**Background**

Makers of small electronic devices need lid screws driven beside their assembly lines. The product is a screw-driving cell: a six-axis arm on a cabinet, inside a see-through guard. An automation builder sells it to such plants to order, about 100 a year. The builder has its own machining, fabrication, fitting and wiring shops. Its suppliers cover all common casting, forging, moulding, printing, sheet, extrusion and coating work, circuit boards and catalogue automation parts.

**Goals**

- The arm carries 5 kg and reaches 706 mm from the waist axis to the wrist centre.
- Every axis turns at 300°/s or more, and the tool returns to a taught point within 0.05 mm.
- The cell drives M2 and M3 pan-head screws, both supplied loose.
- It holds two housings at once, one for each screw size. It loads one itself; the other may be loaded by hand.
- It keeps its grip on a housing when air or power fails.
- Belts can be tensioned with the arm in its place.

**Constraints**

- Housing: 200 × 106 × 22 mm, 0.35 kg.
- Space in the line: 1200 mm wide, 1150 mm deep, 1900 mm high.
- At most 300 kg without the controller. A pallet truck with forks 85 mm high must go under it.
- The arm's controller, 470 × 440 mm in plan, stands inside the cell.
- Tool flange to ISO 9409-1-31.5-4-M5.
- Supply: 230 V single-phase, and air at 6 bar.
- Sides, rear and top are guarded, with access for service. Opening any guard door stops all motion, and door switches follow ISO 14119. The front stays open; the plant fits a light curtain there.
- The main switch is at least 600 mm above the floor (IEC 60204-1).
- Two shifts a day, indoors and dry.

# The design

**What the arm must hold up**

1. **Links.** The shoulder stands 88 mm ahead of the waist. The lower arm is 310 mm long. The wrist centre lies 305 mm along and 40 mm across from the elbow, so 88 + 310 + √(305² + 40²) = 706 mm. The two links are nearly equal, so the wrist can fold back close to the shoulder.

2. **Worst load.** With the arm level, 5 kg at the flange is 698 mm from the shoulder: 5 × 9.81 × 0.698 = 34 N m. The links add about 42 N m on estimated masses, so the shoulder holds 76 N m.

**Torque without backlash**

3. **Reducers.** A planetary gear with 3 arcminutes of play would let the wrist move 706 × 0.00087 = 0.6 mm, twelve times the limit. I use strain wave reducers on all six axes.

4. **Shoulder ratio.** A 400 W motor gives 1.27 N m. Through a 28:32 belt, an 80:1 reducer and 0.7 efficiency that makes 81 N m, at up to 394°/s. At 50:1 it would give only 51 N m; at 120:1 it would turn at 262°/s. The waist uses the same set.

5. **Other axes.** The elbow needs about 27 N m and has 41 from 200 W. Roll, bend and twist have 80 W each and give 13, 14 and 8.5 N m.

6. **Motors beside the joints.** A 114 mm motor in line with the shoulder would stand far outside the arm's cover. Belts let the shoulder and elbow motors lie across the lower arm, in a bulge between its plates.

7. **A 58 mm wrist.** Waist, shoulder, elbow and roll use housed hollow units with crossed roller bearings. The roll unit is already 80 mm across, so the wrist is built round two 50 mm component sets with separate bearings. Twist passes through mitre gears; their backlash is set by shims. Bending also turns these gears, and the controller corrects for it.

**Leads through turning joints**

8. The motor leads run inside the arm, where nothing can catch them. They are tied in every link, so each of the first four joints twists 230 to 260 mm of harness and no plug is pulled. Roll at 190° still twists it about 730° a metre, so I specify fine-stranded torsion leads and treat the harness as a wearing part. Tool leads and hoses change with the tool, so they run outside: in a 28 mm conduit up to the lower arm, and in open loops from there.

**Two screw sizes on one flange**

9. **Tool.** One screwdriver with exchanged bits would need a trip to a bit rack between sizes. Two screwdrivers stand either side of a gripper instead. Each rides on a double-acting slide of bore 10 and stroke 20, and draws the screw into a sprung mouthpiece by vacuum.

10. **Grip.** The gripper holds with 20 N a jaw without air. At a friction of 0.3 that is 12 N against the housing's 3.4 N. The weight also acts about 40 mm from the pads' middle, and tips the housing with 3.4 × 40 = 136 N mm. Flat, the 18 mm pads can bear 20 × 18 = 360; on edge, friction bears only about 12 × 6 = 72.

11. **The high feeder.** Three M3 feeders stand on the deck and the M2 feeder on a shelf. To point straight down over the M2 disc, the wrist would have to be about 740 mm from the shoulder, and the links span 618. A chute therefore brings each M2 screw down to a foot, where it leans 45° toward the arm.

12. **Stand.** A slide pushes with 0.5 × 78.5 = 39 N, at most 445 mm above the deck and almost in line with one column. A 35 mm steel column, less a flat for the nests, bends 39 × 445³ / (3 × 210 000 × 69 700) = 0.08 mm. A 20 mm bar would bend 0.7 mm.

**A cabinet that carries the arm**

13. **Frame.** The frame is welded from 50 × 50 × 3 steel tube. M10 threads in the 6 mm deck would have four turns, so the arm's bolts go into bosses in two bearers below it. The shoulder's 178 N m peak puts 178 / 0.226 = 790 N on a bolt when the arm points across the foot's corners.

14. **Controller.** The front opening is 900 mm wide, with a 20 mm latch post in the middle. That leaves 440 mm a side, too little for a 470 mm case, so the post unscrews.

**See-through walls that open**

15. The guard is 30 mm slotted profile with 5 mm polycarbonate. One leaf for each side would swing out over 700 mm; two leaves swing 366 mm each, and 466 mm at the rear. That makes six doors, each with a coded switch in its lower catch. A guard door or stop button cuts the power of the arm, the screwdrivers and the feeders, closes the brakes and dumps the air.

**Making, at 100 a year**

- *Arm links and metal covers:* A356, sand-cast with walls of about 5 mm (3.5 in the covers), draft and about 2 mm or more of stock on milled faces. Milled from solid, the lower arm would start as a 21 kg block.
- *Forearm and elbow covers, harness guides:* sintered nylon, which needs no mould.
- *Wrist and shafts:* aluminium or tempered steel, turned or milled. Paired dowel holes are reamed in one set-up.
- *Motor plates, deck, brackets, skins:* laser-cut, so slots and windows come with the outline.
- *Frame and guard:* sawn tube and profile, with panes routed from sheet.
- *Tool, nests and stand:* milled or laser-cut aluminium on steel columns, with acetal clamps that do not scratch the housing.
- *Bought:* motors, reducers, belts, bearings, screwdrivers, slides, gripper, feeders, valves and safety gear.

**Assembly and service**

1. Weld and coat the cabinet; fit supplies, valves and doors. Screw the guard posts to the deck from below, then fit the deck.
2. Join turret and base; add the waist pulley, belt and motor from below, then the socket plate.
3. Hang the lower arm on the turret from the far side. Build elbow, forearm and wrist on the bench and screw them to it; add its motors and belts, then the side plate.
4. Thread and tie the harness; close the covers.
5. Set the arm on a round and a diamond pin and bolt it down. Fit tool, stand, feeders, guard and guard doors.

Five belts are tensioned under covers. For the waist belt the arm is lifted off, and its pins put it back in place.

**Check against the brief**

- 706 mm reach: met.
- 5 kg: to be tested. Static torque is 76 of about 81 N m; a load centred 100 mm ahead of the flange uses up the margin.
- 300°/s: met by the ratings; the slowest axis has 350.
- 0.05 mm: to be tested.
- M2 and M3: each size has its own feed and screwdriver; pick-up and driving are to be tested. The screwdrivers give 0.35 N m, 0.55 at peak, so tighter M3 joints need a stronger one.
- Two housings: both are held, and the upright one is loaded by hand. Loading the lying one is to be tested; the line must offer it at the open front.
- Grip without air: holds at rest with the housing flat; missed on edge, where it would turn in the jaws, so the gripper needs about twice the force without air, or larger pads. Then to be tested with it on edge and in an emergency stop.
- Belts tensioned in place: missed at the waist. The base needs a covered opening in each of its two corners toward the stand, clear of the feeders, through which the waist motor's screws can be loosened and its belt tightened; what stiffness this costs the casting has to be worked out.
- Space: met with the guard doors shut, 1090 × 1025 × about 1720 mm over handles and roof screws. Open, they reach up to 436 mm beside (the rear leaves, turned right back) and 475 mm behind the cell, beyond its space; whether the plant can keep that room free for service has still to be asked.
- 300 kg: met on an estimate of 225 kg.
- Pallet truck: met from front or rear, 105 mm under the frame; at the left edge two leads hang lower.
- Controller: met in plan, with the post out.
- Flange: met, with four M5 threads on a 31.5 mm circle, a 20 mm recess and a 5 mm pin.
- Supply: met for voltage and for air, which is regulated to 5 bar. The 6 A breaker leaves the controller about 1.1 kVA, and its motors are rated 1.24 kW together; to be tested, once the draw over a cycle is worked out and the breaker matched to it.
- Guarding: sides, rear and top are closed, and tamper-resistant screws hold the door strikers, as ISO 14119 asks. At a stop every drive loses its power or its air. The contactor that cuts the screwdrivers' supply cuts the feeders' too, as their discs would otherwise turn on behind an open door; the two supplies give 120 + 60 = 180 W, which takes less than 2 A of its 6 A. The stop circuit is to be tested. The doors don't lock, so the arm's stopping time must be measured too, and guard locks added if a hand can get there sooner. The arm can reach past the guard, so I specify a controller that offers a safety-rated zone with these motors, with a lower speed near the panes and the open front, that ends inside them by the arm's stopping distance at that speed. This distance has to be measured, and the M2 pick-up, close to the left panes, and the hand-over at the front checked against it. The light curtain has an input and a gland.
- Main switch: met, 619 mm, as long as the levelling feet are not set more than 19 mm lower.
- Two shifts: to be tested, the harness first.

Two limits remain. With this tool, twist is held to about half a turn each way by its leads. With roll turned, the forearm meets the lower arm in the last 10° of elbow travel, so the controller bars that corner.

The model that follows still lacks the stronger gripper or larger pads, and the openings in the base, which must be drawn before its casting pattern is ordered. The cell can't be released until the safety-rated zone is set and tested, since people could be hurt.

design.py (build123d, millimetres) builds the pieces and their assembly, and ends with product, the parts list, where each made piece names the folder of its shop programs. Its other words: bodies: what moves as one, the first standing still; joins: how the copies of a body hold; joints: a tree, each at 0 in the pose drawn; stops: copies that meet at the end of a range; couples: gears, screws, belts and cables; springs: their two ends; cables: drawn only; order: each copy with the way it comes from, and how far; show: about six seconds of the product at work; yearly: how many are made in a year; spec: the ratings, loads, sizes and flows of such a product; drives: what moves each axis; tools: tool points with their payload; tolerances: datums, sizes and fits that matter, by piece. Part 1 of 7:

FILE: design.py
"""Screw-driving cell: a six-axis arm of 5 kg payload and 706 mm reach on a cabinet, inside a glazed guard."""

import math
from bisect import bisect
from collections import defaultdict, namedtuple
from contextlib import contextmanager
from functools import cache
from itertools import accumulate

from build123d import *


# ---------------------------------------------------------------- Axes
# In the frame of each link x points forward, y to the arm's left and z up.
SHOULDER_X, SHOULDER_Z = 88, 330
ARM_LENGTH = 310
ROLL_Z = 40
WRIST_X = 305
FLANGE_X = 80
POSE = {"waist": 31, "shoulder": -3.5, "elbow": -46.5, "roll": 43, "bend": 51, "twist": -29}
# The arm's own travel. It reaches past the guard, so the controller also keeps it inside a zone.
TRAVEL = {"waist": (-170, 170), "shoulder": (-65, 150), "elbow": (-70, 190), "roll": (-190, 190), "bend": (-135, 135), "twist": (-360, 360)}

# ---------------------------------------------------------------- Shop sizes
WALL, DRAFT, STOCK = 4.5, 1.5, 2
LEAD_IN, SLIP = 0.5, 0.04
BEARING_FIT, END_FLOAT = 0.02, 0.1  # a bearing's seat is N7, and so much deeper than the ring is wide
SHAFT_FLOAT = 2 * END_FLOAT  # the end room of a reducer's input shaft between its two bearings
DOWEL_POSITION = 0.02  # the tolerance zone of the holes for a pair of round dowels, which are reamed in one set-up
GASKET_SHEET, GASKET = 0.5, 0.4  # rubber between milled faces: as cut, and squeezed by 20%
FOAM_SHEET, FOAM = 1.5, 1  # foam under the nylon covers: as cut, and squeezed by 33%
SCREW_LAND = 5.5  # it reaches through the foam, so that each screw clamps on metal
PITCH = {3: 0.5, 4: 0.7, 5: 0.8, 6: 1, 8: 1.25, 10: 1.5, 16: 2}
CLEAR = {3: 3.4, 4: 4.5, 5: 5.5, 6: 6.6, 8: 9, 10: 11}
COUNTERBORE = {3: 6, 4: 8, 5: 9, 6: 11, 8: 13.5}
SINK = {3: 6.8, 5: 11.3, 6: 13.5}
HOME_KEY, HOME_DEPTH = 4, 2  # at an axis's zero a setting key drops into a notch in each of its two links


def ring(circle, count, start=0.0, about=(0, 0)):
    """Points on a bolt circle."""
    turns = [math.radians(start + 360 * k / count) for k in range(count)]
    return [(about[0] + circle / 2 * math.cos(t), about[1] + circle / 2 * math.sin(t)) for t in turns]


def grid(across, along, about=(0, 0)):
    """The corners of a rectangle; two points where one side is 0."""
    return sorted({(about[0] + i * across / 2, about[1] + j * along / 2) for i in (-1, 1) for j in (-1, 1)})


# ---------------------------------------------------------------- Drives
Hollow = namedtuple("Hollow", "flange thick body length outer_circle inner_circle inner_places screw spline shaft bore tail nose")
SIZE_25 = Hollow(110, 22, 85, 34, 102, 77, 16, 4, 62, 35, 28, 7, 32)
SIZE_20 = Hollow(90, 18, 70, 29, 84, 62, 16, 3, 50, 30, 22, 7, 32)
SIZE_17 = Hollow(80, 16, 60, 26, 74, 54, 20, 3, 42, 25, 19, 16, 7)
REDUCER_SCREWS = 12
BEARING_WIDTH, BULKHEAD = 7, 9
# Bend and twist each have a cup-type component set of size 14, round which the wrist is built. Its z runs from the flexspline's boss.
SET_OUTSIDE, SET_PILOT, SET_SEAT, SET_FACE, SET_SCREWS = 50, 38, 17.5, 23.5, ring(44, 8, 22.5)  # the circular spline
CUP, CUP_BOSS, CUP_FLOOR, CUP_SCREWS, CUP_DOWELS = 36, 23, 2.4, ring(17, 6), ring(18.5, 2, 90)  # the flexspline
WAVE_HUB, WAVE_CAM, WAVE_NOSE = 9, (15, 21), 21.5  # the wave generator's levels
PILOT_REACH = 2  # the input shaft's small bearing centres the flexspline, and stands so far into its bore
DOWEL_REACH = 4  # of a 3 x 8 dowel, into each of the two pieces
BEARINGS = {
    "6807": (35, 47, 7), "6806": (30, 42, 7), "6805": (25, 37, 7), "6803": (17, 26, 5), "6810": (50, 65, 7), "6708": (40, 50, 6),
    "688": (8, 16, 5), "685": (5, 11, 5), "628": (8, 24, 8), "CRB305": (30, 41, 5),
}
ROLL_SEAL, BEND_SEAL, TWIST_SEAL = (35, 42, 4), (48, 55, 4), (35, 42, 4)

Motor = namedtuple("Motor", "square length flange pilot circle screw shaft reach plate ears")
MOTOR_400 = Motor(60, 114, 6, 50, 70, 4, 14, 27, 4, (28, 76))
MOTOR_200 = MOTOR_400._replace(length=97)
MOTOR_80 = Motor(40, 78, 5, 30, 46, 3, 8, 16, 3, (12, 54))
ENCODER_LENGTH, BRAKE_LENGTH, PLUG_HEIGHT = 22, 22, 8

Key = namedtuple("Key", "width height length sunk start")  # parallel keys to DIN 6885; start: from the motor's or the reducer's face
MOTOR_KEY, REDUCER_KEY, KEY_PLAY = Key(5, 5, 20, 3, 3), Key(5, 3, 18, 1.9, 13), 0.3
WRIST_KEY = Key(2, 2, 8, 1.2, -4)  # in the mitre gears and the wrist's wave generators; it is placed by its middle
Pulley = namedtuple("Pulley", "teeth pitch bore width hub hub_length screw key bearing", defaults=(None, None))
MOTOR_PULLEY = Pulley(28, 5, 14, 11, 30, 5, 3, MOTOR_KEY)
MAIN_PULLEY = Pulley(32, 5, 35, 11, 49, 7, 4, REDUCER_KEY)
ELBOW_PULLEY = Pulley(30, 5, 30, 11, 44, 7, 4, REDUCER_KEY)
ROLL_PULLEY = Pulley(36, 3, 25, 8, 34, 7, 3, bearing="6803")
WRIST_PULLEY = Pulley(24, 3, 8, 8, 0, 0, 3)
Groove = namedtuple("Groove", "depth root tip undersize")  # root and tip are radii; undersize is the pitch diameter less the outside diameter
GROOVE = {5: Groove(2.2, 1.6, 0.6, 1.14), 3: Groove(1.28, 1.05, 0.3, 0.76)}  # for HTD 5M and 3M belts, ISO 13050
BELT = {5: (9, 1.5), 3: (6, 1)}  # by pitch: width and thickness of the back
SHAFT_FLAT = 0.5
BELT_PLANE = 19  # from the shoulder or elbow reducer's end face to the middle of its belt
MOTOR_PULLEY_LEVEL = 14.5  # from a large motor's face to the middle of its pulley's teeth
MITRE_TEETH, MITRE_MODULE, MITRE_FACE, MITRE_BACK, MITRE_HUB, MITRE_BORE, MITRE_SCREW = 20, 1, 4, 20, 16, 6, 16
MITRE_KEY, MITRE_SHIM = 15, (6, 12, 0.5)  # each gear's back bears on a shim, which is chosen in steps of 0.05 to set the backlash
MITRE_SEAT = MITRE_BACK + MITRE_SHIM[2]

# ---------------------------------------------------------------- Base
FOOT, FOOT_HEIGHT, FOOT_BOLTS, FOOT_WASHER = 194, 15, grid(160, 160), (10.5, 20, 2)
FOOT_DOWEL, FOOT_DOWELS = 8, [(86, 62), (-86, -62)]  # they put the arm back in its place on the deck
FOOT_DOWEL_LENGTH, DIAMOND_LAND, DIAMOND_PRESS = 24, 1, 0.02  # the second is a diamond pin, which bears only across the line of centres
BASE_WIDTH, BASE_CORNER, BASE_SHOULDER, BASE_NECK, BASE_TOP = 180, 70, 170, 172, 199
BOX_X, BOX_WIDTH, BOX_TOP = -106, 124, 186
WINDOW, WINDOW_Z = (92, 140, 10), 101
SOCKET_PLATE, SOCKET_SCREWS = (114, 160, 4), grid(103, 140, (0, WINDOW_Z)) + grid(103, 0, (0, WINDOW_Z))
Connector = namedtuple("Connector", "at thread flange pitch cable")  # two shell sizes, so that neither plug fits the other's socket
POWER_CONNECTOR, ENCODER_CONNECTOR = Connector((-20, 58), 40, 50, 40, 14), Connector((26, 58), 28, 36, 28, 10)
CONNECTORS = {"Harness": POWER_CONNECTOR, "Encoder": ENCODER_CONNECTOR}
BOARD, BOARD_CORNER, BOARD_Z, BOARD_HOLES, BOARD_STANDOFF = (86, 58, 1.6), 2, 132, grid(78, 50), 10
BATTERY, BATTERY_Z, BATTERY_EARS = (56, 18, 30), 88, 68
EARTH, EARTH_TAG = (26, 36), (4.3, 8, 1)
PANEL_X, SOCKET_DEPTH, PLUG_LENGTH = BOX_X - GASKET, 12, 36
STOP_X = -95
WAIST_END = 192
WAIST_SEAT = WAIST_END + SIZE_25.length
WAIST_MOTOR_X, WAIST_MOTOR_Z = 50, 152
WAIST_BELT_Z = WAIST_MOTOR_Z + MOTOR_PULLEY_LEVEL
WAIST_PULLEY_Z = WAIST_BELT_Z + MAIN_PULLEY.width / 2 + 1
WAIST_SLEEVE = (26, 1.5, 79)  # outside, wall, length
SLEEVE_FLANGE, SLEEVE_EAR, SLEEVE_RECESS = 3, 3, 3.5
SLEEVE_DEPTH = BEARING_WIDTH + END_FLOAT + SLEEVE_RECESS

# ---------------------------------------------------------------- Turret
DISC, DISC_BOTTOM, DISC_TOP, CONE_TOP = 170, BASE_TOP + 1, 232, 268
NECK_HALF = 46
NECK = [(-80, 212), (-74, 262), (-14, 306), (30, 300), (88, 330), (100, 285), (70, 256), (72, 212)]
NECK_ROOM = [(-72, 231), (-69, 259), (-13, 301), (31, 295), (86, 324), (94, 287), (62, 255), (60, 231)]
BARREL, HUB_HALF, CORED_HOLE = 120, 56, 57
LUG_TIP, LUG_HALF = 102, 8
LUG = [(70, 197), (LUG_TIP, 197), (LUG_TIP, 206), (81, 240), (70, 240)]
NECK_RIB, NECK_RIB_END = [(34, 250), (63, 237), (67, 247), (38, 260)], 57  # on the near side, under the shoulder

# ---------------------------------------------------------------- Lower arm
ARM_DEPTH, ARM_FOOT, ARM_HEAD = 104, 64, 58
ARM_INNER, ARM_FLOOR, ARM_PAD, ARM_RIM, ARM_CROWN = 58, 63, 66, 82, 98
REDUCER_END, ARM_PARTING = 61, 62
BULGE, BULGE_Z = (96, 142, 32), 133
MOTOR_WINDOW, ENCODER_WINDOW = (64, 127), (64, 67, 14)  # the second is milled through the far wall, round the shoulder motor's cap
SHOULDER_MOTOR_Z, ELBOW_MOTOR_Z = 102.5, 165
ARM_COVER_SCREWS = [(0, -58), *grid(102, 0, (0, 27)), *grid(92, 0, (0, BULGE_Z)), *grid(92, 0, (0, 235)), *grid(104, 0, (0, 312)), (0, 362)]
ARM_LUGS, LUG_HOLES = grid(114, 0, (0, 30)), grid(126, 0, (0, 27)) + grid(123, 0, (0, 37))
SIDE_SCREWS, SIDE_DOWELS = grid(76, 48, (0, BULGE_Z)), grid(76, 0, (0, BULGE_Z + 12))
TRUNNION_FLANGE, TRUNNION_PILOT, TRUNNION_BORE, TRUNNION_SCREWS = 74, 55, 40, ring(65, 4, 45)
GUIDE, GUIDE_WINDOW, GUIDE_SCREWS, GUIDE_SEAT, GUIDE_PAD, GUIDE_Z = (48, 21, 10), 26, 37, 14.5, 69, (60, 205)
COVER_WALL, COVER_LAND = 3.5, 4

# ---------------------------------------------------------------- Elbow housing
ELBOW_REAR, ELBOW_HUB, NOSE, NOSE_X, ROLL_SEAT = -50, 104, 100, 70, 52
ELBOW_ROWS = [
    (-54, -46, 79, 52, 3.4), (-25, -48, 91, 53, 3.2), (10, -42, 95, 54, 2.9), (38, -22, 94, 54, 2.4), (60, -13, 92, 52, 2)
]  # x, bottom, top, half width, fullness
ELBOW_ROOM = [(-41, -42, 81, 48, 3.3), (-25, -43, 86, 48, 3.2), (10, -37, 90, 49, 2.9), (30, -22, 90, 49, 2.5), (43, -14, 88, 49, 2.3)]
CAP_ROWS = [(-100, -36, 40, 45, 3.4), (-86, -42, 56, 49, 3.4), (-70, -45, 70, 51, 3.4), (ELBOW_REAR - FOAM, -46, 80, 52, 3.4)]
CAP_ROOM = [(-97, -33, 39, 43, 3.4), (-86, -39, 52, 46, 3.4), (-70, -42, 66, 48, 3.4), (ELBOW_REAR + 1, -43, 77, 49, 3.4)]
CAP_SCREWS = grid(84, 0, (0, -14)) + grid(44, 0, (0, 69))
ROLL_MOTOR_Z = -9
NOSE_BOSS = (13, 61, -22)  # under the nose: diameter, place and end
ELBOW_CABLE_HOLE, ROLL_LEAD_HOLE = (31, ROLL_Z), (38, 13)  # the roll motor's leads pass their tie and come back by the second
BUSH, BUSH_FLANGE, BUSH_EAR = (16, 13, 9), (20, 3), 14  # lines the first hole
ROLL_DRIVE_END = ELBOW_REAR - ROLL_PULLEY.hub_length - 1 - ROLL_PULLEY.width
ROLL_TUBE_END = ROLL_DRIVE_END + BEARINGS[ROLL_PULLEY.bearing][2] + 0.5
KEEPER, KEEPERS = (3.2, 9, 0.8), ring(44, 2, 120, (0, ROLL_Z))  # washers that keep the rear bearing in
# The roll sleeve is a metal tube. The ball bearing in the roll pulley is pressed onto its rear end, between a shoulder and a circlip
ROLL_SLEEVE, ROLL_SLEEVE_REAR, ROLL_SLEEVE_STEP, COLLAR_HUB = (18, 2), ROLL_DRIVE_END - 3.5, 33, (24, 3)
CIRCLIP, CIRCLIP_GROOVE = (16.2, 19.8, 1), 1.1  # DIN 471 for a 17 mm shaft

# ---------------------------------------------------------------- Forearm and wrist
ROLL_END = ROLL_SEAT + SIZE_17.length
FORE_NECK, FORE_START, FORE_ROOT, FORE_COVER_X, FORE_SEAM = 78, 72, 81, 94, 214
FORE_HEIGHT, FORE_TIP = 78, 33
FORE_INNER, FORE_PAD, FORE_RIM, FORE_CROWN = 30, 36, 42, 56
CROTCH_X = 226
TWIST_MOTOR_X, BEND_MOTOR_X = 134, 182
FORE_BAY_X = (TWIST_MOTOR_X + BEND_MOTOR_X) / 2
FORE_COVER_SCREWS = grid(0, 68, (101, 0)) + grid(0, 68, (FORE_BAY_X, 0))
FORK_COVER_SCREWS = grid(0, 65, (228, 0)) + grid(0, 58, (286, 0))
FORK_SCREWS, FORK_DOWELS = grid(30, 64), grid(0, 65)
FORE_PORTS = [(90, -18), (99, -18)]  # two spare ports in the underside, which are plugged
WRIST_BELT = 47.5
WRIST, WRIST_SHOULDER, WRIST_FACE, WRIST_CAVITY = 58, 30, 35, 33
# Inside the wrist
CHEEK_FLANGE, CHEEK_THICK, BEND_SCREWS = 61, 4, ring(56, 6, 30)  # the flanges that are screwed into the fork's two cheeks
BEND_FACE, TWIST_FACE = 15, 56  # where each flexspline's boss is seated, from the wrist's centre
BEND_BEARING, BEND_COVER, TRUNNION_SHIM = 24, 42.5, (25, 28, 0.4)  # the shim is chosen to take out the wrist's end play
TWIST_FLOOR, TWIST_BEARING, NOSE_JOINT, NOSE_END, NOSE_SCREWS = 31.5, 58.5, 60, 69, ring(50, 4, 45)
CLAMP_GAP = 0.2  # between the nose and its cap, so that their screws bear on the crossed roller bearing's outer ring
BEARING_NIP = 0.02  # by which its inner ring is squeezed when the output ring has closed on the tool flange
BEARING_PLATE, SPACER, SHORT_SPACER = (20, 1), (8, 10.5, 3), (8, 10.5, 1.5)
# Tool flange to ISO 9409-1-31.5-4-M5
FLANGE, FLANGE_THICK, FLANGE_RECESS, FLANGE_DEPTH, FLANGE_CIRCLE, FLANGE_PIN = 40, 10, 20, 6, 31.5, 5

# ---------------------------------------------------------------- Inner harness
# Each motor has a power lead and an encoder lead, which lie side by side. The harness is tied to a tongue in every link, so that it twists
# only from tie to tie, over 230 to 260 mm at each of waist, shoulder, elbow and roll, and nothing pulls at a plug.
POWER_LEAD, WRIST_LEAD, ENCODER_LEAD, LANE = 5, 3.5, 3, 3.8
BUNDLE = {"shoulder": -8.4, "elbow": -3.2, "roll": 1.3, "bend": 5.1, "twist": 8.9}  # where each motor's two leads lie across the harness
LEAD_SIDE, HARNESS_WIDTH = (LANE + ENCODER_LEAD) / 2, {5: 21.6, 3: 2 * LANE + WRIST_LEAD, 2: LANE + WRIST_LEAD}  # by the number of motors
TONGUE, TONGUE_BRIDGE, HARNESS_TIE = (5, 3, 3), 3, (3.6, 1)  # a tongue's neck, head and thickness
LEDGE, ANCHOR_SCREWS, ANCHOR_TIE_X = 8, grid(0, 24, (-92, 0)), -36

# ---------------------------------------------------------------- Tool
TOOL_PLATE = (50, 66, 10)
TOOL_ARM = (36, 6)
TOOL_FRONT = FLANGE_X + TOOL_PLATE[2]
TOOL_MIDDLE = FLANGE_X + TOOL_PLATE[2] / 2
TOOL_ARM_SCREWS = grid(0, 14, (TOOL_MIDDLE, 0))
# The slides are double-acting. They stand back whenever the arm moves, and run out only to fetch or drive a screw.
SLIDE, SLIDE_X, SLIDE_HOLES, SLIDE_STROKE = (84, 20, 20), 170, 76, 20
TOOL_ARM_END = SLIDE_X + SLIDE[0] / 2
SLIDE_Z = TOOL_PLATE[1] / 2 + TOOL_ARM[1]
# Both flanks of a slide have its two M3 air ports. Those toward the looms take a flow control each, and the others are plugged
SLIDE_PORTS, SLIDE_PORT_Z, AIR_PORTS = {"slide out": -33, "slide back": -23, "reeds": -13}, 7, ("slide out", "slide back")
THROTTLE, THROTTLE_STAND, THROTTLE_REACH = 7, 13, 15  # a flow control's diameter; its hose socket's height over the port, and length
HOLDER, HOLDER_X, HOLDER_SCREWS = (16, 34, 34), 173, grid(0, 25)
# Two dowels locate each joint between the flange and a bit
TOOL_ARM_DOWELS, SLIDE_DOWELS, HOLDER_DOWELS = grid(0, 26, (TOOL_MIDDLE, 0)), 56, [(5, 10.5), (-5, -10.5)]
DRIVER, DRIVER_NOSE, DRIVER_Z, DRIVER_REAR, DRIVER_FRONT, BIT_TIP = 35, 16, 78, 88, 162, 237
# The upper screwdriver's plug stands up and aside on a short cord grip, clear of the forearm when the wrist is bent up; the lower one's is in line.
TAIL_ENDS, PLUG_LEAN, PLUG_END = {"upper": 78, "lower": 64}, {"upper": (25, -12), "lower": (0, -90)}, 46
GRIPPER_PLATE, GRIPPER_PLATE_SCREWS = (36, 62, 8), grid(0, 48)
GRIPPER, GRIPPER_SCREWS, JAW_GAP, JAW_STROKE = (24, 38, 48), grid(0, 22), 20, 3
GRIPPER_FRONT = TOOL_FRONT + GRIPPER_PLATE[2] + GRIPPER[2]
JAW, JAW_HOLES = (8, 6, 14), (5, 11)  # width, thickness and length before the body; its two threads
# The fingers are cranked, so that one screwdriver passes over the lying nest and the other under it while they hold the housing's edge
FINGER_WIDTH, FINGER_THICK, FINGER_CRANK, GRIP_AT, GRIP_OPEN, PAD = 12, 6, 25, (31, 2), 25, (18, 3)
# A mouthpiece for pan heads to ISO 7045: the cup that squares the head and its depth, the throat on which the head seals, the bit's neck
Mouth = namedtuple("Mouth", "cup depth throat neck")
MOUTHS = {"M2": Mouth(4.1, 1, 3.4, 1.8), "M3": Mouth(5.7, 1.5, 4.6, 3)}
MOUTH_END, MOUTH_STROKE, DRIVER_SCREWS = BIT_TIP + 0.5, 4, {"upper": "M2", "lower": "M3"}
# Two leads and two looms feed the tool: the diameter of each, and its place across a lead clamp
TOOL_LINES = {"lower lead": (9, -14), "upper lead": (9, -4), "lower loom": (8, 5.5), "upper loom": (8, 14.5)}
LEAD_CLAMP, LEAD_CLAMP_SCREWS, LEAD_CLAMP_SEAT, LEAD_CLAMP_X, LEAD_CLAMP_Z = (14, 82, 14), 70, 9, 112, 40.5

# ---------------------------------------------------------------- Cabinet
CELL_WIDTH, CELL_DEPTH, DECK, DECK_THICK, UNDERSIDE = 1000, 800, 650, 6, 105
TUBE, TUBE_WALL, SKIN = 50, 3, 1.5
FRAME_TOP = DECK - DECK_THICK
OPENING = FRAME_TOP - UNDERSIDE - 2 * TUBE
LONG_RAIL, SHORT_RAIL = CELL_WIDTH - 2 * TUBE, CELL_DEPTH - 2 * TUBE
DOOR_GAP, DOOR_THICK, DOOR_PIVOT, PIVOT_INSET, DOOR_SWING = 3, 18, 9, 12, 119
PIVOT_BUSH, DOOR_LIFT = (8, 6, 2), 1.2  # outside, length and flange of a bush, and the play above a door
RIVET_NUT = (9, 14, 10)  # shank, length and head
DOOR_WIDTH, DOOR_HEIGHT = LONG_RAIL / 2 - DOOR_GAP - 1, OPENING - 2 * PIVOT_BUSH[2] - DOOR_LIFT
PIVOT_X = LONG_RAIL / 2 - DOOR_GAP - PIVOT_INSET
LATCH, LATCH_HOLE, LATCH_X, LATCH_DROP = (30, 118), (24, 106), 33, 14
# The latch's cam turns behind a post, and the right door shuts on a lip of the left one
DOOR_POST, DOOR_LIP, LATCH_SPINDLE, LATCH_CAM = (20, 2), (15, 2, 400), (0, -39), (33, 18, 3)
FOOT_PLATE, LEVELLER = 16, 100
WELD_GAP = 0.15  # all round a sheet or plate that is let into the frame
DECK_SCREW_X, DECK_SCREW_Y, DECK_SCREW_OUT = (-435, -145, 145, 435), 335, 10  # two of them stand close to each guard post
GLANDS = [(123, 250), (123, 222)]
ROBOT_AT, ARM_PLATE = (234, 205), (220, 220, 8)
DECK_HOLE, DECK_HOLE_AT, CONDUIT_HOLE_AT, CONDUIT_THREAD = 70, (413, 207), (412, 305), 13
# A split grommet closes the deck's hole and grips each cable in a bore of its own: its diameter and place
DECK_WAYS = {
    "Harness": (POWER_CONNECTOR.cable, (425, ROBOT_AT[1] + POWER_CONNECTOR.at[0])),
    "Encoder": (ENCODER_CONNECTOR.cable, (413, ROBOT_AT[1] + ENCODER_CONNECTOR.at[0])),
    "left feeder": (4, (399, 207)), "rear feeder": (4, (392, 207)), "right feeder": (4, (406, 207)),
    "rear doors": (4, (432, 223)), "right doors": (4, (438, 214)), "station": (5, (428, 199)),
}

# ---------------------------------------------------------------- Supplies and valves in the cabinet
FLOOR_GLANDS = [(-400, -200), (-400, -160)]
SERVICE_PLATE, SERVICE_X, MAIN_EARTH = (360, 4), 150, (-120, 20)
DIN_RAIL, RAIL_AT = (340, 35, 7.5), (0, 110)  # top-hat rail TH 35-7.5 to EN 60715
RAIL_SCREWS = grid(DIN_RAIL[0] - 20, 0, RAIL_AT)
RAIL_UNITS = {
    "Circuit breaker": ((36, 85, 70), -134), "Feeder supply": ((53, 90, 55), -87), "Control supply": ((22.5, 90, 100), -47),
    "Safety relay": ((22.5, 100, 115), -21), "Safety contactor": ((36, 85, 70), 12), "Screwdriver supply": ((40, 125, 105), 60),
    "Terminal block": ((60, 60, 55), 115),
}  # size, and place on the rail
AIR_UNITS = {"Valve manifold": ((100, 70, 58), (0, -80)), "Dump valve": ((40, 70, 44), (-125, -80))}  # size, and place on the plate
SERVICE_CLAMP, VALVE_PITCH = (160, -10), 19
# The controller's case, 470 x 440, stands between the upright legs of two angles; it goes in with both doors open and their post unscrewed.
CONTROLLER_RAIL, CONTROLLER_RAIL_Y, CONTROLLER_FEET, CONTROLLER_SIDE, CONTROLLER_BACK = (30, 3, 960), (-290, 166), (-215, 215), 235, 158
# On the left side, by y and z: the main switch, a gland for a light curtain, the fan and the air supply
# The switch is worked through the top rail, 619 above the floor; IEC 60204-1 asks for 600 at least.
MAIN_SWITCH, MAIN_SWITCH_AT, CURTAIN_GLAND, PANEL_THREAD = (48, 48, 55), (-110, FRAME_TOP - TUBE / 2), (-250, 460), 22
VENT, FAN_DEPTH, FAN_AT, OUTLET_AT = 92, 45, (60, 260), (-250, 490)
REGULATOR, REGULATOR_AT, REGULATOR_PORT, REGULATOR_SPIGOT = (40, 160, 44), (240, 420), 30, (10, 12)

# ---------------------------------------------------------------- Guard
# Each door has a switch in its lower catch. The front is open: a light curtain is wired to the safety relay where the cell is installed.
PROFILE, SLOT, SLOT_LIP, SLOT_DEPTH, PROFILE_CORE = 30, 8.2, 2.2, 9, 6.8
GUARD_TOP, OVERHANG, HOOD_BOTTOM, CROSS_RAIL_Z, STUB_Z, BRACE_ANGLE = 1710, 180, 1255, 1486, 1280, 38
POST_X, POST_Y = (CELL_WIDTH - PROFILE) / 2, (CELL_DEPTH - PROFILE) / 2
HOOD_Y, TOP_RAIL_Z, SILL_Z = -POST_Y - OVERHANG, GUARD_TOP - PROFILE / 2, DECK + PROFILE / 2
SPAN_X, SPAN_Y, STUB = CELL_WIDTH - 2 * PROFILE, CELL_DEPTH - 2 * PROFILE, OVERHANG - PROFILE
BRACE_RUN = STUB - PROFILE / 2 / math.cos(math.radians(BRACE_ANGLE))
BRACE_LENGTH = BRACE_RUN / math.sin(math.radians(BRACE_ANGLE))
BRACE_FOOT_Z = STUB_Z - PROFILE / 2 - BRACE_RUN / math.tan(math.radians(BRACE_ANGLE))
SILL_SCREWS = (-280, 280)
PANE, PANE_GRIP, PANE_PLAY, ROOF = 5, 5, 0.5, 5
ROOF_SCREWS = [(x, y) for y in (HOOD_Y, POST_Y) for x in (-400, 0, 400)]
SASH, SASH_THICK, SASH_GROOVE, SASH_GAP, SASH_SWING = 30, 20, 6, 2, 180
SASH_HEIGHT, SASH_Z = GUARD_TOP - DECK - 2 * PROFILE - 6, (GUARD_TOP + DECK) / 2
SIDE_SASH, REAR_SASH = SPAN_Y / 2 - 2 * SASH_GAP, SPAN_X / 2 - 2 * SASH_GAP
HINGE_SPACING, HINGE_HEIGHT, HINGE_HOLES, HINGE_AXIS, HINGE_LEAF = 830, 60, 34, 8, 7
HINGE_REACH = (PROFILE + SASH_GAP) / 2
HANDLE_HOLES, HANDLE_REACH, CATCH_OFFSET, CATCH_LENGTH = 120, 45, 80, 46
# A striker is held by two tamper-resistant screws in the solid middle of its door rail, as ISO 14119 asks
STRIKER, STRIKER_OFFSET, STRIKER_SCREWS = (70, 20, 1), 4, grid(58, 0)
# The emergency stop and the reset button face the operator from the inner side of the right front post
STATION, STATION_Z, STATION_TAB, STATION_SCREWS = (35, 100, 40), 1320, 3, grid(0, 118)
BUTTONS = {"Stop button": 25, "Reset button": -28}  # above the station's middle

# ---------------------------------------------------------------- Stand and feeders
COLUMN, COLUMN_FLAT, COLUMN_TOP, COLUMN_PITCH, STAND_AT = 35, 16, 1160, 190, (-345, -10)
COLUMN_HOLES = range(770, 1131, 40)
SOCKET, SOCKET_HEIGHT, SOCKET_FLANGE, SOCKET_FOOT, SOCKET_BOLTS, SOCKET_SCREW_Z = 50, 80, 85, 10, ring(68, 4, 45), 50
SHELF, SHELF_AT = (155, 300, 25), (-388, -20)
NEST, NEST_Z, NEST_HOLES, NEST_TILT = (150, 230, 10), 1050, 80, 10
WORK, CLIP, CLIP_LIP, CLIP_HOLES, CLIP_SEAT = (106, 200, 22), (28, 14, 26), 4, 17, 4.5
# The work slides between two low guides and under the lips of their clamps as far as two pins; a spring plunger presses it aside
CLIP_X, WORK_PLAY, STOP_PINS = -15, 0.2, grid(0, 140, (-WORK[0] / 2 - 2.5, 0))
PLUNGER, PLUNGER_BALL, PLUNGER_GAP = 14, 3.5, 0.75
GUIDE_HEIGHT, GUIDE_SCREW_X, GUIDE_CHAMFER = 8, 55, 2
ENTRY_ANGLE, SIDE_ENTRY, LIP_ENTRY = 20, 3, 2.5
FINGER_NOTCH = (45, 32, 8)  # in a nest plate's front edge
WORK_CORNER, WORK_SEAM, WORK_SEAT, WORK_SCREWS, WORK_RIBS = 3, 14, 2, (90, 170), (6, 11)
STAND_LEAD, SADDLE_AT, SADDLE_HOLES = 8, (-384, 110), 32
GUSSET_TOP, GUSSET_REACH, GUSSET_DROP, GUSSET_THICK, GUSSET_NEST = 856, 180, 100, 12, 92
FEEDER, FEEDER_STEP, FEEDER_SCREWS = (182, 122, 146), (56, 80), grid(120, 0)
FEEDERS = [(91, -269, 23), (200, -19, -90), (358, -262, 146)]
SHELF_FEEDER, FEEDER_FEET = (-394, -72), 14
FEEDER_WHEEL, WHEEL_GUARD, SCREW_SLOTS = (44, 5), (44.6, 50), {"M2": 2.2, "M3": 3.2}
# The shelf feeder's disc turns clockwise. A stripper above it turns each screw's head out of its notch and into a chute that leaves the rim
# on a chord. The screw slides to the foot, where it leans toward the arm and a sensor stops the disc until it is taken
CHUTE_TURN, CHUTE_SLOPE, CHUTE_SLIDE, CHUTE_SLOT, CHUTE_THICK, CHUTE_FOOT = 45, 45, 30, 6, 10, (46, 68)
CHUTE_TOP = (12, FEEDER_FEET + FEEDER_STEP[1] + FEEDER_WHEEL[1])  # along the chord from its middle, and above the shelf
CHUTE_LANE, CHUTE_TRACK = 18, 7.5  # the slot, from the disc's axis and from the chute's outer face
STRIPPER = [(2, CHUTE_LANE - 2), (17, CHUTE_LANE - 2), (36, -6), (26, -27), (17, -23), (2, 6)]
STRIPPER_SCREWS, STRIPPER_THICK, STRIPPER_GAP = [(29, -8), (23, -20)], 1.5, 0.2
CHUTE_SENSOR, CHUTE_SENSOR_AT = (4, 0.5, 22), (CHUTE_SLIDE, -3.5)  # thread, pitch and length
CHUTE_SCREWS = grid(12, 0, (sum(CHUTE_FOOT) / 2, CHUTE_LANE + CHUTE_TRACK - CHUTE_THICK / 2))
TIE, TIE_Z, TIED_LEADS = (4.8, 1.2), 945, [(-4, -21.2), (-11.8, -18.1)]
FEEDER_PLATE = [(-25, -388), (458, -388), (458, -130), (275, -130), (275, 85), (125, 85), (125, -130), (-25, -130)]
FEEDER_PLATE_THICK, FEEDER_PLATE_SCREWS = 20, [(-8, -350), (442, -350), (442, -146), (-8, -146), (215, -276)]
LEAD_CLIPS, CLIP_REACH, LEAD_CONNECTOR, LEAD_CONNECTOR_AT = [(159, -366), (414, -370)], 8, (12, 64), (252, -368)  # on the left feeder's lead
SENSOR_AT = (-335, 114)
CONDUIT, BRACKET_THICK, BRACKET_SPACER = 28, 4, 14
BRACKET_AT, BRACKET_TILT = (56, 436), 44


# ================================================================ Features
# A machined feature: the side that it is cut from, its places on the two other axes, its size, and the levels at which it starts and ends.
Cut = namedtuple("Cut", "kind up at size top floor")
WAYS = {"+X": (1, 0, 0), "-X": (-1, 0, 0), "+Y": (0, 1, 0), "-Y": (0, -1, 0), "+Z": (0, 0, 1), "-Z": (0, 0, -1)}
ORIGIN = [(0, 0)]
UP, DOWN = (Align.CENTER, Align.CENTER, Align.MIN), (Align.CENTER, Align.CENTER, Align.MAX)


def on(up, level, at=(0, 0), turn=0):
    """The place whose z points along up, at that level on its axis and at those coordinates on the two others."""
    point = list(at)
    point.insert("XYZ".index(up[1]), level)
    return Plane(point, (0, 0, 1) if up[1] == "X" else (1, 0, 0), WAYS[up]).location * Rot(0, 0, turn)


def broken(profile):
    """A turned outline (r, z), with each corner (r, z, c) broken by a chamfer c."""
    points = []
    for k, (r, z, *edge) in enumerate(profile):
        for other in (profile[k - 1], profile[(k + 1) % len(profile)]) if edge else ():
            share = edge[0] / math.dist((r, z), other[:2])
            points.append((r + (other[0] - r) * share, z + (other[1] - z) * share))
        if not edge:
            points.append((r, z))
    return points


def turned(profile):
    """An outline (r, z), revolved about z."""
    with BuildPart() as part:
        with BuildSketch(Plane.XZ):
            add(outline(broken(profile)))
        revolve(axis=Axis.Z)
    return part.part


def outline(points, radius=0):
    """A polygon with rounded corners."""
    area = sum(a[0] * b[1] - a[1] * b[0] for a, b in zip(points, [*points[1:], points[0]]))
    with BuildSketch() as sketch:
        Polygon(*(points if area > 0 else points[::-1]), align=None)
        if radius:
            fillet(sketch.vertices(), radius)
    return sketch.sketch


def oblong(width, height, radius, at=(0, 0)):
    with BuildSketch() as sketch:
        with Locations(at):
            RectangleRounded(width, height, radius)
    return sketch.sketch


def disc(diameter, at=(0, 0)):
    with BuildSketch() as sketch:
        with Locations(at):
            Circle(diameter / 2)
    return sketch.sketch


def drafted(sketch, start, end, edge=0, axis="Y", draft=DRAFT):
    """A sketch drawn along y or z from start to end, narrowing by the draft, with a radius on its far edge."""
    with BuildPart() as part:
        extrude(sketch, abs(end - start), taper=draft)
        if edge:
            fillet(part.faces().sort_by(Axis.Z)[-1].edges(), edge)
    solid = part.part.mirror(Plane.XY) if (end > start) == (axis == "Y") else part.part
    return solid.moved(on("-Y" if axis == "Y" else "+Z", start))


def both_ways(sketch, half, edge=0, draft=DRAFT):
    """A sketch drawn to both sides of the parting at y = 0."""
    return drafted(sketch, 0, half, edge, draft=draft).fuse(drafted(sketch, 0, -half, edge, draft=draft))


def blend(solid, radius):
    """Adds a solid to the part being built, with a fillet where the two meet."""
    add(solid)
    fillet(edges(Select.NEW), radius)


@cache
def cutter(kind, size, depth):
    """The room that one feature leaves, from z = 0 down."""
    if kind in ("face", "pocket"):
        return drafted(oblong(size[0], size[1], size[2] if kind == "pocket" else 1), -depth, 0, axis="Z", draft=0)
    if kind == "keyseat":
        with BuildSketch() as slot:
            SlotOverall(size[1], size[0], rotation=90)
        return drafted(slot.sketch, -depth, 0, axis="Z", draft=0)
    if kind == "spigot":
        r, far = size[0] / 2, size[1] / 2
        return turned([(r - LEAD_IN, 0), (far, 0), (far, -depth), (r, -depth), (r, -LEAD_IN)])
    if kind == "groove":
        return turned([(size[0] / 2, 0), (size[1] / 2 + LEAD_IN, 0), (size[1] / 2, -LEAD_IN), (size[1] / 2, -depth), (size[0] / 2, -depth)])
    r = size / 2
    if kind == "tap":
        core, end = r - PITCH[size] / 2, depth + 2 * PITCH[size]
        return turned([(0, 0), (r, 0), (r, -depth), (core, -depth), (core, -end), (0, -end - core * math.tan(math.radians(20)))])
    if kind == "sink":
        return turned([(0, 0), (r, 0), (0, -r)])
    if kind == "seat":
        return turned([(0, 0), (r + LEAD_IN, 0), (r, -LEAD_IN), (r, -depth), (0, -depth)])
    if kind == "dowel":
        return turned([
            (0, 0), (r, 0), (r, -depth), (r - 0.1, -depth), (r - 0.1, -depth - 1), (0, -depth - 1 - (r - 0.1) * math.tan(math.radians(20)))
        ])
    return turned([(0, 0), (r, 0), (r, -depth), (0, -depth)])


def machine(cuts):
    """Takes the features off the part being built.

    tap and dowel are blind; thread, drill and ream go through; a port is a thread in a profile's core; a seat is a bore that fits.
    """
    for cut in cuts:
        tool = cutter(cut.kind, cut.size, abs(cut.top - cut.floor))
        with Locations(*[on(cut.up, cut.top, at, 90 * (cut.up[1] == "X")) for at in cut.at]):
            add(tool, mode=Mode.SUBTRACT)


def sunk_holes(up, at, screw, top, seat, floor):
    """Clearance holes with counterbores for cap screws."""
    return [Cut("bore", up, at, COUNTERBORE[screw], top, seat), Cut("drill", up, at, CLEAR[screw], seat, floor)]


def countersunk(up, at, screw, top, floor):
    """Clearance holes for countersunk screws."""
    return [Cut("drill", up, at, CLEAR[screw], top, floor), Cut("sink", up, at, SINK[screw], top, floor)]


def section(x, bottom, top, half, fullness):
    """The outline across a cast shell at x; both halves lean in from the parting at y = 0."""
    middle, high, halves = (bottom + top) / 2, (top - bottom) / 2, []
    lean = 2 * math.tan(math.radians(DRAFT)) * half
    turns = [k * math.pi / 400 for k in range(401)]
    rise = [abs(math.sin(t)) ** (2 / fullness) if 0 < k < 400 else 0 for k, t in enumerate(turns)]
    for wide in (half, -half):
        fine = [
            Vector(x, wide * r, middle + (high - lean * r) * math.copysign(abs(math.cos(t)) ** (2 / fullness), math.cos(t)))
            for t, r in zip(turns, rise)
        ]
        run = [0, *accumulate((b - a).length for a, b in zip(fine, fine[1:]))]
        spots = [(bisect(run, s := run[-1] * k / 12) - 1, s) for k in range(1, 12)]
        points = [fine[0], *(fine[i] + (fine[i + 1] - fine[i]) * ((s - run[i]) / (run[i + 1] - run[i])) for i, s in spots), fine[-1]]
        ways = [Vector(0, way * wide, -lean).normalized() * (run[-1] / 12) for way in (1, -1)]
        halves.append(Edge.make_spline(points, ways, parameters=list(range(13)), scale=False))
    return Wire(halves)


def even(rows, count=14):
    """Rows at even steps, on curves that pass through the given ones without overshooting."""
    steps = [math.hypot(b[0] - a[0], max(abs(v - u) for u, v in zip(a[1:4], b[1:4]))) for a, b in zip(rows, rows[1:])]
    rates = [[(v - u) / h for u, v in zip(a, b)] for a, b, h in zip(rows, rows[1:], steps)]
    slopes = [rates[0], *([2 * p * q / (p + q) if p * q > 0 else 0 for p, q in zip(a, b)] for a, b in zip(rates, rates[1:])), rates[-1]]
    out = []
    for i in range(count):
        s, k = i * sum(steps) / (count - 1), 0
        while k < len(steps) - 1 and s > steps[k]:
            s, k = s - steps[k], k + 1
        t, h = s / steps[k], steps[k]
        ends = zip(rows[k], rows[k + 1], slopes[k], slopes[k + 1])
        out.append([
            (1 + 2 * t) * (1 - t) ** 2 * a + t * (1 - t) ** 2 * h * p + t * t * (3 - 2 * t) * b + t * t * (t - 1) * h * q
            for a, b, p, q in ends
        ])
    return out


def lofted(rows, edge=0):
    """A smooth body along x through rows; edge rounds its first end."""
    x, bottom, top, half, fullness = rows[0]
    climb = [(b - a) / (rows[1][0] - x) for a, b in zip(rows[0][1:4], rows[1][1:4])]
    arc = [(edge * (1 - math.cos(math.radians(a))), edge * (1 - math.sin(math.radians(a)))) for a in (10, 30, 50, 70, 90)]
    start = [(x + on_x, bottom + climb[0] * on_x + off, top + climb[1] * on_x - off, half + climb[2] * on_x - off, fullness) for on_x, off in arc]
    return Solid.make_loft([section(*row) for row in even((start if edge else rows[:1]) + rows[1:])])


def outer_screws(unit, about=(0, 0)):
    return ring(unit.outer_circle, REDUCER_SCREWS, 180 / REDUCER_SCREWS, about)


def inner_screws(unit, about=(0, 0)):
    """The sixteen screws of a circular spline; where its circle has twenty places, every fifth is empty."""
    if unit.inner_places == 20:
        return [at for k, at in enumerate(ring(unit.inner_circle, unit.inner_places, 0, about)) if k % 5]
    return ring(unit.inner_circle, unit.inner_places, 180 / unit.inner_places, about)


def home_notch(up, start, end, face, depth=HOME_DEPTH):
    """A notch for the setting key, which runs from start out over a link's edge."""
    size = [abs(b - a) or HOME_KEY for a, b in zip(start, end)]
    return Cut("pocket", up, [tuple((a + b) / 2 for a, b in zip(start, end))], (*size, 1.5), face, face - depth * sum(WAYS[up]))


def bearing_seat(up, at, bearing, face, through):
    """The seat of a ball bearing below a face, and the hole through its shoulder."""
    _, outside, width = BEARINGS[bearing]
    floor = face - (width + END_FLOAT) * sum(WAYS[up])
    return [Cut("seat", up, [at], outside - BEARING_FIT, face, floor), Cut("seat", up, [at], outside - 4, floor, through)]


def sleeve_seat(up, bearing, face):
    """A bearing's seat, and behind it the recess for a cable sleeve's flange and its three ears."""
    seat, recess = bearing_seat(up, (0, 0), bearing, face, face + SLEEVE_DEPTH)
    return [seat, recess, Cut("bore", up, ring(recess.size, 3, 180), SLEEVE_EAR + 0.5, recess.top, recess.floor)]


# ================================================================ Base
WAIST_PADS, WAIST_PAD_Z = grid(*MOTOR_400.ears, (WAIST_MOTOR_X, 0)), WAIST_MOTOR_Z + MOTOR_400.plate


@cache
def base_form():
    with BuildPart() as part:
        add(drafted(oblong(BASE_WIDTH, BASE_WIDTH, BASE_CORNER), -STOCK, BASE_SHOULDER, 10, "Z", 1.1))
        add(drafted(disc(BASE_NECK + 1), BASE_SHOULDER - 20, BASE_TOP + STOCK, 0, "Z"))
        blend(drafted(oblong(70, BOX_WIDTH, 10, (BOX_X + 29.5, 0)), -STOCK, BOX_TOP, 4, "Z", 1.1), 5)
        add(drafted(oblong(36, 26, 11, (STOP_X + 8, 0)), BOX_TOP - 6, BASE_TOP + STOCK, 0, "Z"))
        add(drafted(oblong(FOOT, FOOT, 14), -STOCK, FOOT_HEIGHT + STOCK, 3, "Z"))
    return part.part


@cache
def base_room():
    """The inside, with two ledges whose four milled pads carry the motor plate"""
    inside = BASE_WIDTH - 2 * WALL
    with BuildPart() as part:
        add(drafted(oblong(inside, inside, BASE_CORNER - WALL), -STOCK, BASE_SHOULDER - WALL, 6, "Z", 1.1))
        add(drafted(disc(BASE_NECK - 10), BASE_SHOULDER - 20, BASE_TOP - 7, 4, "Z"))
        add(drafted(oblong(60, WINDOW[0] + 8, 8, (BOX_X + 36, 0)), LEDGE, BOX_TOP - 7, 4, "Z", 1.1))
        add(drafted(disc(SIZE_25.body + 12), BASE_TOP, WAIST_END - BULKHEAD - STOCK, 2, "Z"), mode=Mode.SUBTRACT)
        for side in (-1, 1):
            ledge = oblong(54, 17, 8, (WAIST_MOTOR_X + 4, side * MOTOR_400.ears[1] / 2))
            add(drafted(ledge, BASE_TOP, WAIST_PAD_Z + STOCK, 1, "Z"), mode=Mode.SUBTRACT)
        add([drafted(disc(12, at), WAIST_PAD_Z + STOCK + 1, WAIST_PAD_Z - STOCK, 0, "Z", 3) for at in WAIST_PADS], mode=Mode.SUBTRACT)
    return part.part


def base_cuts():
    under, rim = WAIST_END - BULKHEAD, DISC / 2
    return [
        Cut("face", "-Z", [(-8, 0)], (FOOT + 22, FOOT + 4), -STOCK, 0),
        Cut("bore", "-Z", inner_screws(SIZE_25), 10, under - STOCK, under),
        Cut("spot face", "-Z", WAIST_PADS, 14, WAIST_PAD_Z - STOCK, WAIST_PAD_Z),
        Cut("tap", "-Z", WAIST_PADS, 4, WAIST_PAD_Z, WAIST_PAD_Z + 10),
        Cut("dowel", "-Z", FOOT_DOWELS, FOOT_DOWEL, 0, 11),
        *countersunk("-Z", ANCHOR_SCREWS, 3, 0, LEDGE),
        Cut("face", "+Z", [(-8, 0)], (FOOT + 4, BASE_NECK + 6), BASE_TOP + STOCK, BASE_TOP),
        Cut("seat", "+Z", ORIGIN, SIZE_25.body, BASE_TOP, WAIST_END),
        home_notch("+Z", (0, 3 - rim), (0, -5 - rim), BASE_TOP),
        *bearing_seat("+Z", (0, 0), "6807", WAIST_END, under - STOCK - 1),
        Cut("drill", "+Z", inner_screws(SIZE_25), CLEAR[4], WAIST_END, under),
        Cut("tap", "+Z", [(STOP_X, 0)], 8, BASE_TOP, BASE_TOP - 14),
        Cut("spot face", "+Z", FOOT_BOLTS, FOOT_WASHER[1] + 2, FOOT_HEIGHT + STOCK, FOOT_HEIGHT),
        Cut("drill", "-Z", FOOT_BOLTS, 12, 0, FOOT_HEIGHT + STOCK),
        Cut("face", "-X", [(0, BOX_TOP / 2)], (BOX_WIDTH + 4, BOX_TOP + 6), BOX_X - 6, BOX_X),
        Cut("pocket", "-X", [(0, WINDOW_Z)], WINDOW, BOX_X, BOX_X + 14),
        Cut("tap", "-X", SOCKET_SCREWS, 4, BOX_X, BOX_X + 8),
        Cut("drill", "-X", [(0, WAIST_PULLEY_Z + MAIN_PULLEY.hub_length / 2)], CLEAR[4], BOX_X, BOX_X + 12),  # for the key of the pulley's set screw
    ]


def make_base():
    with BuildPart() as part:
        add(base_form())
        add(base_room(), mode=Mode.SUBTRACT)
        machine(base_cuts())
    return part.part


CONNECTOR_SCREWS = [at for connector in CONNECTORS.values() for at in grid(connector.pitch, connector.pitch, connector.at)]


def socket_plate_cuts():
    screws = CONNECTOR_SCREWS + grid(BATTERY_EARS, 0, (0, BATTERY_Z))
    standoffs = [(x, y + BOARD_Z) for x, y in BOARD_HOLES]
    return [
        Cut(kind, "+Z", at, size, SOCKET_PLATE[2], 0)
        for kind, at, size in (("thread", screws, 3), ("thread", [EARTH], 4), ("drill", standoffs, 4.2))
    ]


def socket_plate_flat():
    with BuildSketch() as sketch:
        add(oblong(*SOCKET_PLATE[:2], 5, (0, WINDOW_Z)))
        for connector in CONNECTORS.values():
            add(disc(connector.thread + 1, connector.at), mode=Mode.SUBTRACT)
        with Locations(*SOCKET_SCREWS):
            Circle(CLEAR[4] / 2, mode=Mode.SUBTRACT)
    return sketch.sketch


def plate(flat, thickness, cuts=()):
    """A flat piece and its machined features."""
    with BuildPart() as part:
        extrude(flat, thickness)
        machine(cuts)
    return part.part


def round_piece(profile, cuts=()):
    """A turned piece and its machined features."""
    with BuildPart() as part:
        add(turned(profile))
        machine(cuts)
    return part.part


def make_socket_plate():
    return plate(socket_plate_flat(), SOCKET_PLATE[2], socket_plate_cuts())


def make_encoder_board():
    return plate(oblong(*BOARD[:2], BOARD_CORNER), BOARD[2], [Cut("drill", "+Z", BOARD_HOLES, 3.2, BOARD[2], 0)])

def tie_tongue(width):
    """A tongue along z, beside the harness, whose head keeps a cable tie on."""
    neck, head, thick = TONGUE
    with BuildPart() as part:
        with Locations((0, LEAD_SIDE + thick / 2)):
            Box(width, thick, neck, align=UP)
            with Locations((0, 0, neck)):
                Box(width + 4, thick, head, align=UP)
    return part.part


ANCHOR_CUTS = [Cut("thread", "+Z", ANCHOR_SCREWS, 3, TONGUE[2], 0)]


def anchor_flat():
    """A plate on the base's ledge, to whose tongue the harness is tied where it starts to twist."""
    (neck, head, _), rear = TONGUE, ANCHOR_SCREWS[0][0] - 5
    root, end = ANCHOR_TIE_X - neck / 2, ANCHOR_TIE_X + neck / 2
    return outline(symmetric([(rear, 18), (rear + 12, 18), (root, 7), (root, LEAD_SIDE), (end, LEAD_SIDE), (end, 7), (end + head, 7)]), 0.5)


def make_harness_anchor():
    return plate(anchor_flat(), TONGUE[2], ANCHOR_CUTS)


def sleeve_flange(bearing, bore):
    """The flange of a sleeve that keeps the harness off a fast hollow shaft. Its ears key it, and the bearing's outer ring traps them."""
    flange = BEARINGS[bearing][1] / 2 - 2
    with BuildPart() as part:
        add(turned([(bore / 2, -SLEEVE_FLANGE), (flange - 0.15, -SLEEVE_FLANGE), (flange - 0.15, 0, 0.3), (bore / 2, 0)]))
        with Locations(*ring(2 * flange, 3, 180)):
            Cylinder(SLEEVE_EAR / 2, SLEEVE_RECESS, align=DOWN)
    return part.part


def bridged_tongue(span, width):
    """A tie tongue on a bar that lies across the mouth of a sleeve."""
    with BuildPart() as part:
        with Locations((0, LEAD_SIDE + TONGUE[2] / 2)):
            Box(span, TONGUE[2], TONGUE_BRIDGE, align=UP)
        with Locations((0, 0, TONGUE_BRIDGE)):
            add(tie_tongue(width))
    return part.part


def make_waist_sleeve():
    outside, wall, length = WAIST_SLEEVE
    r = outside / 2
    with BuildPart() as part:
        add(turned([(r - wall, -length, 0.3), (r - LEAD_IN, -length), (r, 1.2 - length), (r, 0), (r - wall, 0, 1)]))
        add(sleeve_flange("6807", outside))
        add(bridged_tongue(outside + 4, HARNESS_WIDTH[5]))
    return part.part


COLLAR_X, CIRCLIP_X = ROLL_SEAT + SIZE_17.length + SLEEVE_DEPTH, ROLL_DRIVE_END + END_FLOAT - CIRCLIP_GROOVE


def roll_sleeve_profile():
    """Along the roll axis: the bearing's seat (k5) and shoulder, and a thinner front that passes the wave generator and is glued into the collar."""
    (outside, wall), (bore, _, width), front = ROLL_SLEEVE, BEARINGS[ROLL_PULLEY.bearing], COLLAR_X + COLLAR_HUB[1]
    r, seat, shoulder = outside / 2, (bore + 0.01) / 2, ROLL_DRIVE_END + END_FLOAT + width
    return [
        (r - wall, ROLL_SLEEVE_REAR, 0.6), (seat, ROLL_SLEEVE_REAR, 0.3), (seat, shoulder), (r, shoulder), (r, ROLL_SLEEVE_STEP),
        (bore / 2, ROLL_SLEEVE_STEP + 1), (bore / 2, front, 0.3), (r - wall, front, 0.6)
    ]


def make_roll_sleeve():
    with BuildPart() as part:
        add(turned(roll_sleeve_profile()))
        with Locations((0, 0, CIRCLIP_X)):
            add(washer(*CIRCLIP[:2], CIRCLIP_GROOVE), mode=Mode.SUBTRACT)
    return part.part


def make_sleeve_collar():
    bore = BEARINGS[ROLL_PULLEY.bearing][0] + 0.2
    with BuildPart() as part:
        add(sleeve_flange("6805", bore))
        add(washer(bore, *COLLAR_HUB))
        with Locations((0, 0, COLLAR_HUB[1])):
            add(bridged_tongue(COLLAR_HUB[0] - 2, HARNESS_WIDTH[2]), rotation=(0, 0, -90))
    return part.part


# ================================================================ Turret
SHOULDER = (SHOULDER_X, SHOULDER_Z)


def hub(diameter, at):
    """The barrel of a joint, which narrows both ways from the parting."""
    r, half = diameter / 2, HUB_HALF + STOCK
    return turned([(0, -half), (r - 1.2, -half), (r, 0), (r - 1.2, half), (0, half)]).moved(on("+Y", 0, at, 90))


@cache
def turret_form():
    skirt = outline([(-5, DISC_BOTTOM - 6), (DISC / 2, DISC_BOTTOM - STOCK), (DISC / 2, DISC_TOP), (40, CONE_TOP), (-5, CONE_TOP)])
    with BuildPart() as part:
        with BuildSketch(Plane.XZ) as half:
            add(skirt)
            fillet(half.vertices().group_by(Axis.X)[-1].sort_by(Axis.Y)[-1], 10)
            split(bisect_by=Plane.YZ)
        revolve(axis=Axis.Z)
        blend(both_ways(outline(NECK, 12), NECK_HALF, 8, 2), 4)
        blend(hub(BARREL, SHOULDER), 6)
        add(both_ways(outline(LUG, 4), LUG_HALF, 2))
        add(drafted(outline(NECK_RIB, 3), NECK_HALF - WALL - 2, NECK_RIB_END, 2, draft=2))
        add(drafted(disc(SIZE_25.flange - 2 * STOCK, SHOULDER), -HUB_HALF - STOCK, SIZE_25.length - REDUCER_END - STOCK, 3), mode=Mode.SUBTRACT)
    return part.part


@cache
def turret_room():
    """The cable way from the waist through the neck into the barrel"""
    wall, floor, seat = SIZE_25.length - REDUCER_END + BULKHEAD, WAIST_SEAT + BULKHEAD, SIZE_25.flange / 2
    rim, low = DISC / 2 - 5, DISC_BOTTOM - 10
    with BuildPart() as part:
        add(drafted(outline(NECK_ROOM, 7), WALL + 1 - NECK_HALF, NECK_HALF - WALL - 1, draft=0))
        fillet(part.edges().group_by(Axis.Y)[0] + part.edges().group_by(Axis.Y)[-1], 6)
        add(turned([(0, low), (rim, low), (rim, DISC_TOP - 3), (38, CONE_TOP - 5), (0, CONE_TOP - 5)]))
        add(
            turned([
                (18, WAIST_SEAT - STOCK), (seat - STOCK, WAIST_SEAT - STOCK, 2), (seat - STOCK, low + 7), (seat + 5, low + 7),
                (seat + 5, floor - 8, 2), (rim + 1, floor - 10), (rim + 1, floor + 0.5), (28, floor + 0.5), (25, floor + 4), (18, floor + 4)
            ]),
            mode=Mode.SUBTRACT
        )
        add(drafted(disc(BARREL - 1, SHOULDER), -HUB_HALF, wall, draft=0), mode=Mode.SUBTRACT)
        add(drafted(disc(BARREL - 11, SHOULDER), wall, HUB_HALF - BULKHEAD, 5))
    return part.part


def turret_cuts():
    seat = SIZE_25.length - REDUCER_END
    return [
        Cut("face", "-Z", [(9, 0)], (DISC + 24, DISC + 4), DISC_BOTTOM - 6, DISC_BOTTOM),
        Cut("seat", "-Z", ORIGIN, SIZE_25.flange, DISC_BOTTOM, WAIST_SEAT),
        *sleeve_seat("-Z", "6807", WAIST_SEAT),
        home_notch("-Z", (0, 3 - DISC / 2), (0, -5 - DISC / 2), DISC_BOTTOM),
        Cut("thread", "-Z", outer_screws(SIZE_25), 4, WAIST_SEAT, WAIST_SEAT + BULKHEAD + 1),
        Cut("face", "-Y", [SHOULDER], (BARREL + 2, BARREL + 2), -HUB_HALF - STOCK, -HUB_HALF),
        Cut("seat", "-Y", [SHOULDER], SIZE_25.flange, -HUB_HALF, seat),
        *bearing_seat("-Y", SHOULDER, "6807", seat, seat + BULKHEAD + 1),
        Cut("tap", "-Y", outer_screws(SIZE_25, SHOULDER), 4, seat, seat + BULKHEAD + 2),
        Cut("face", "+Y", [SHOULDER], (BARREL + 2, BARREL + 2), HUB_HALF + STOCK, HUB_HALF),
        *bearing_seat("+Y", SHOULDER, "6810", HUB_HALF, HUB_HALF - BULKHEAD - 1),
        home_notch("+Y", (SHOULDER_X + BARREL / 2 - 6, SHOULDER_Z), (SHOULDER_X + ARM_FOOT + 3, SHOULDER_Z), HUB_HALF),
    ]


def make_turret():
    with BuildPart() as part:
        add(turret_form())
        add(turret_room(), mode=Mode.SUBTRACT)
        machine(turret_cuts())
    return part.part


# ================================================================ Lower arm
ARM_ENDS = [(0, 0), (0, ARM_LENGTH)]
ARM_FACE = ([(0, (ARM_LENGTH + ARM_HEAD - ARM_FOOT) / 2)], (2 * ARM_FOOT + 20, ARM_LENGTH + ARM_HEAD + ARM_FOOT + 4))


@cache
def arm_outline(inset=0.0, boss=0.0):
    """The side view of the lower arm, less an inset all round, and less a boss at each cover screw."""
    with BuildSketch() as sketch:
        Circle(ARM_FOOT - inset)
        with Locations((0, ARM_LENGTH)):
            Circle(ARM_HEAD - inset)
        Rectangle(ARM_DEPTH - 2 * inset, ARM_LENGTH, align=(Align.CENTER, Align.MIN))
        fillet([v for v in sketch.vertices() if 1 < v.Y < ARM_LENGTH - 1], 40 + inset)
        if boss:
            with Locations(*ARM_COVER_SCREWS):
                Circle(boss, mode=Mode.SUBTRACT)
    return sketch.sketch


def bosses(places, diameter, start, end):
    return [drafted(disc(diameter, at), start, end, draft=2) for at in places]


def arm_tray(side, pads):
    """One side plate as it is cast: a tray that opens toward its cover."""
    rim, parting = side * (ARM_RIM + STOCK), side * ARM_PARTING
    with BuildPart() as hollow:
        add(drafted(arm_outline(WALL), rim, side * ARM_FLOOR, 3, draft=2))
        add(bosses(ARM_COVER_SCREWS, 12, side * (ARM_FLOOR - 1), rim + side), mode=Mode.SUBTRACT)
        for pad, top in pads:
            add(drafted(pad, side * (ARM_FLOOR - 1), side * top, draft=10), mode=Mode.SUBTRACT)
    with BuildPart() as part:
        add(drafted(arm_outline(-0.4), parting, rim, draft=1.1))
        add(drafted(arm_outline(-0.4), parting, side * ARM_INNER, 3))
        for at in ARM_LUGS if side > 0 else ():
            add(drafted(oblong(22, 30, 7, at), parting, rim))
            add(drafted(oblong(22, 30, 7, at), parting, side * (ARM_INNER + 1), 2))
        add(hollow.part, mode=Mode.SUBTRACT)
    return part.part


@cache
def lower_arm_form():
    pad = REDUCER_END + BULKHEAD + STOCK
    pads = [
        (disc(SIZE_25.body + 9), pad), (disc(SIZE_20.body + 9, ARM_ENDS[1]), pad),
        (oblong(ARM_DEPTH, BULGE[1] + 4, 10, (0, BULGE_Z)), ARM_PAD + STOCK)
    ]
    with BuildPart() as part:
        add(arm_tray(-1, pads))
        blend(drafted(oblong(*BULGE, (0, BULGE_Z)), -ARM_INNER - 2, ARM_INNER + STOCK, draft=1.1), 3)
    return part.part
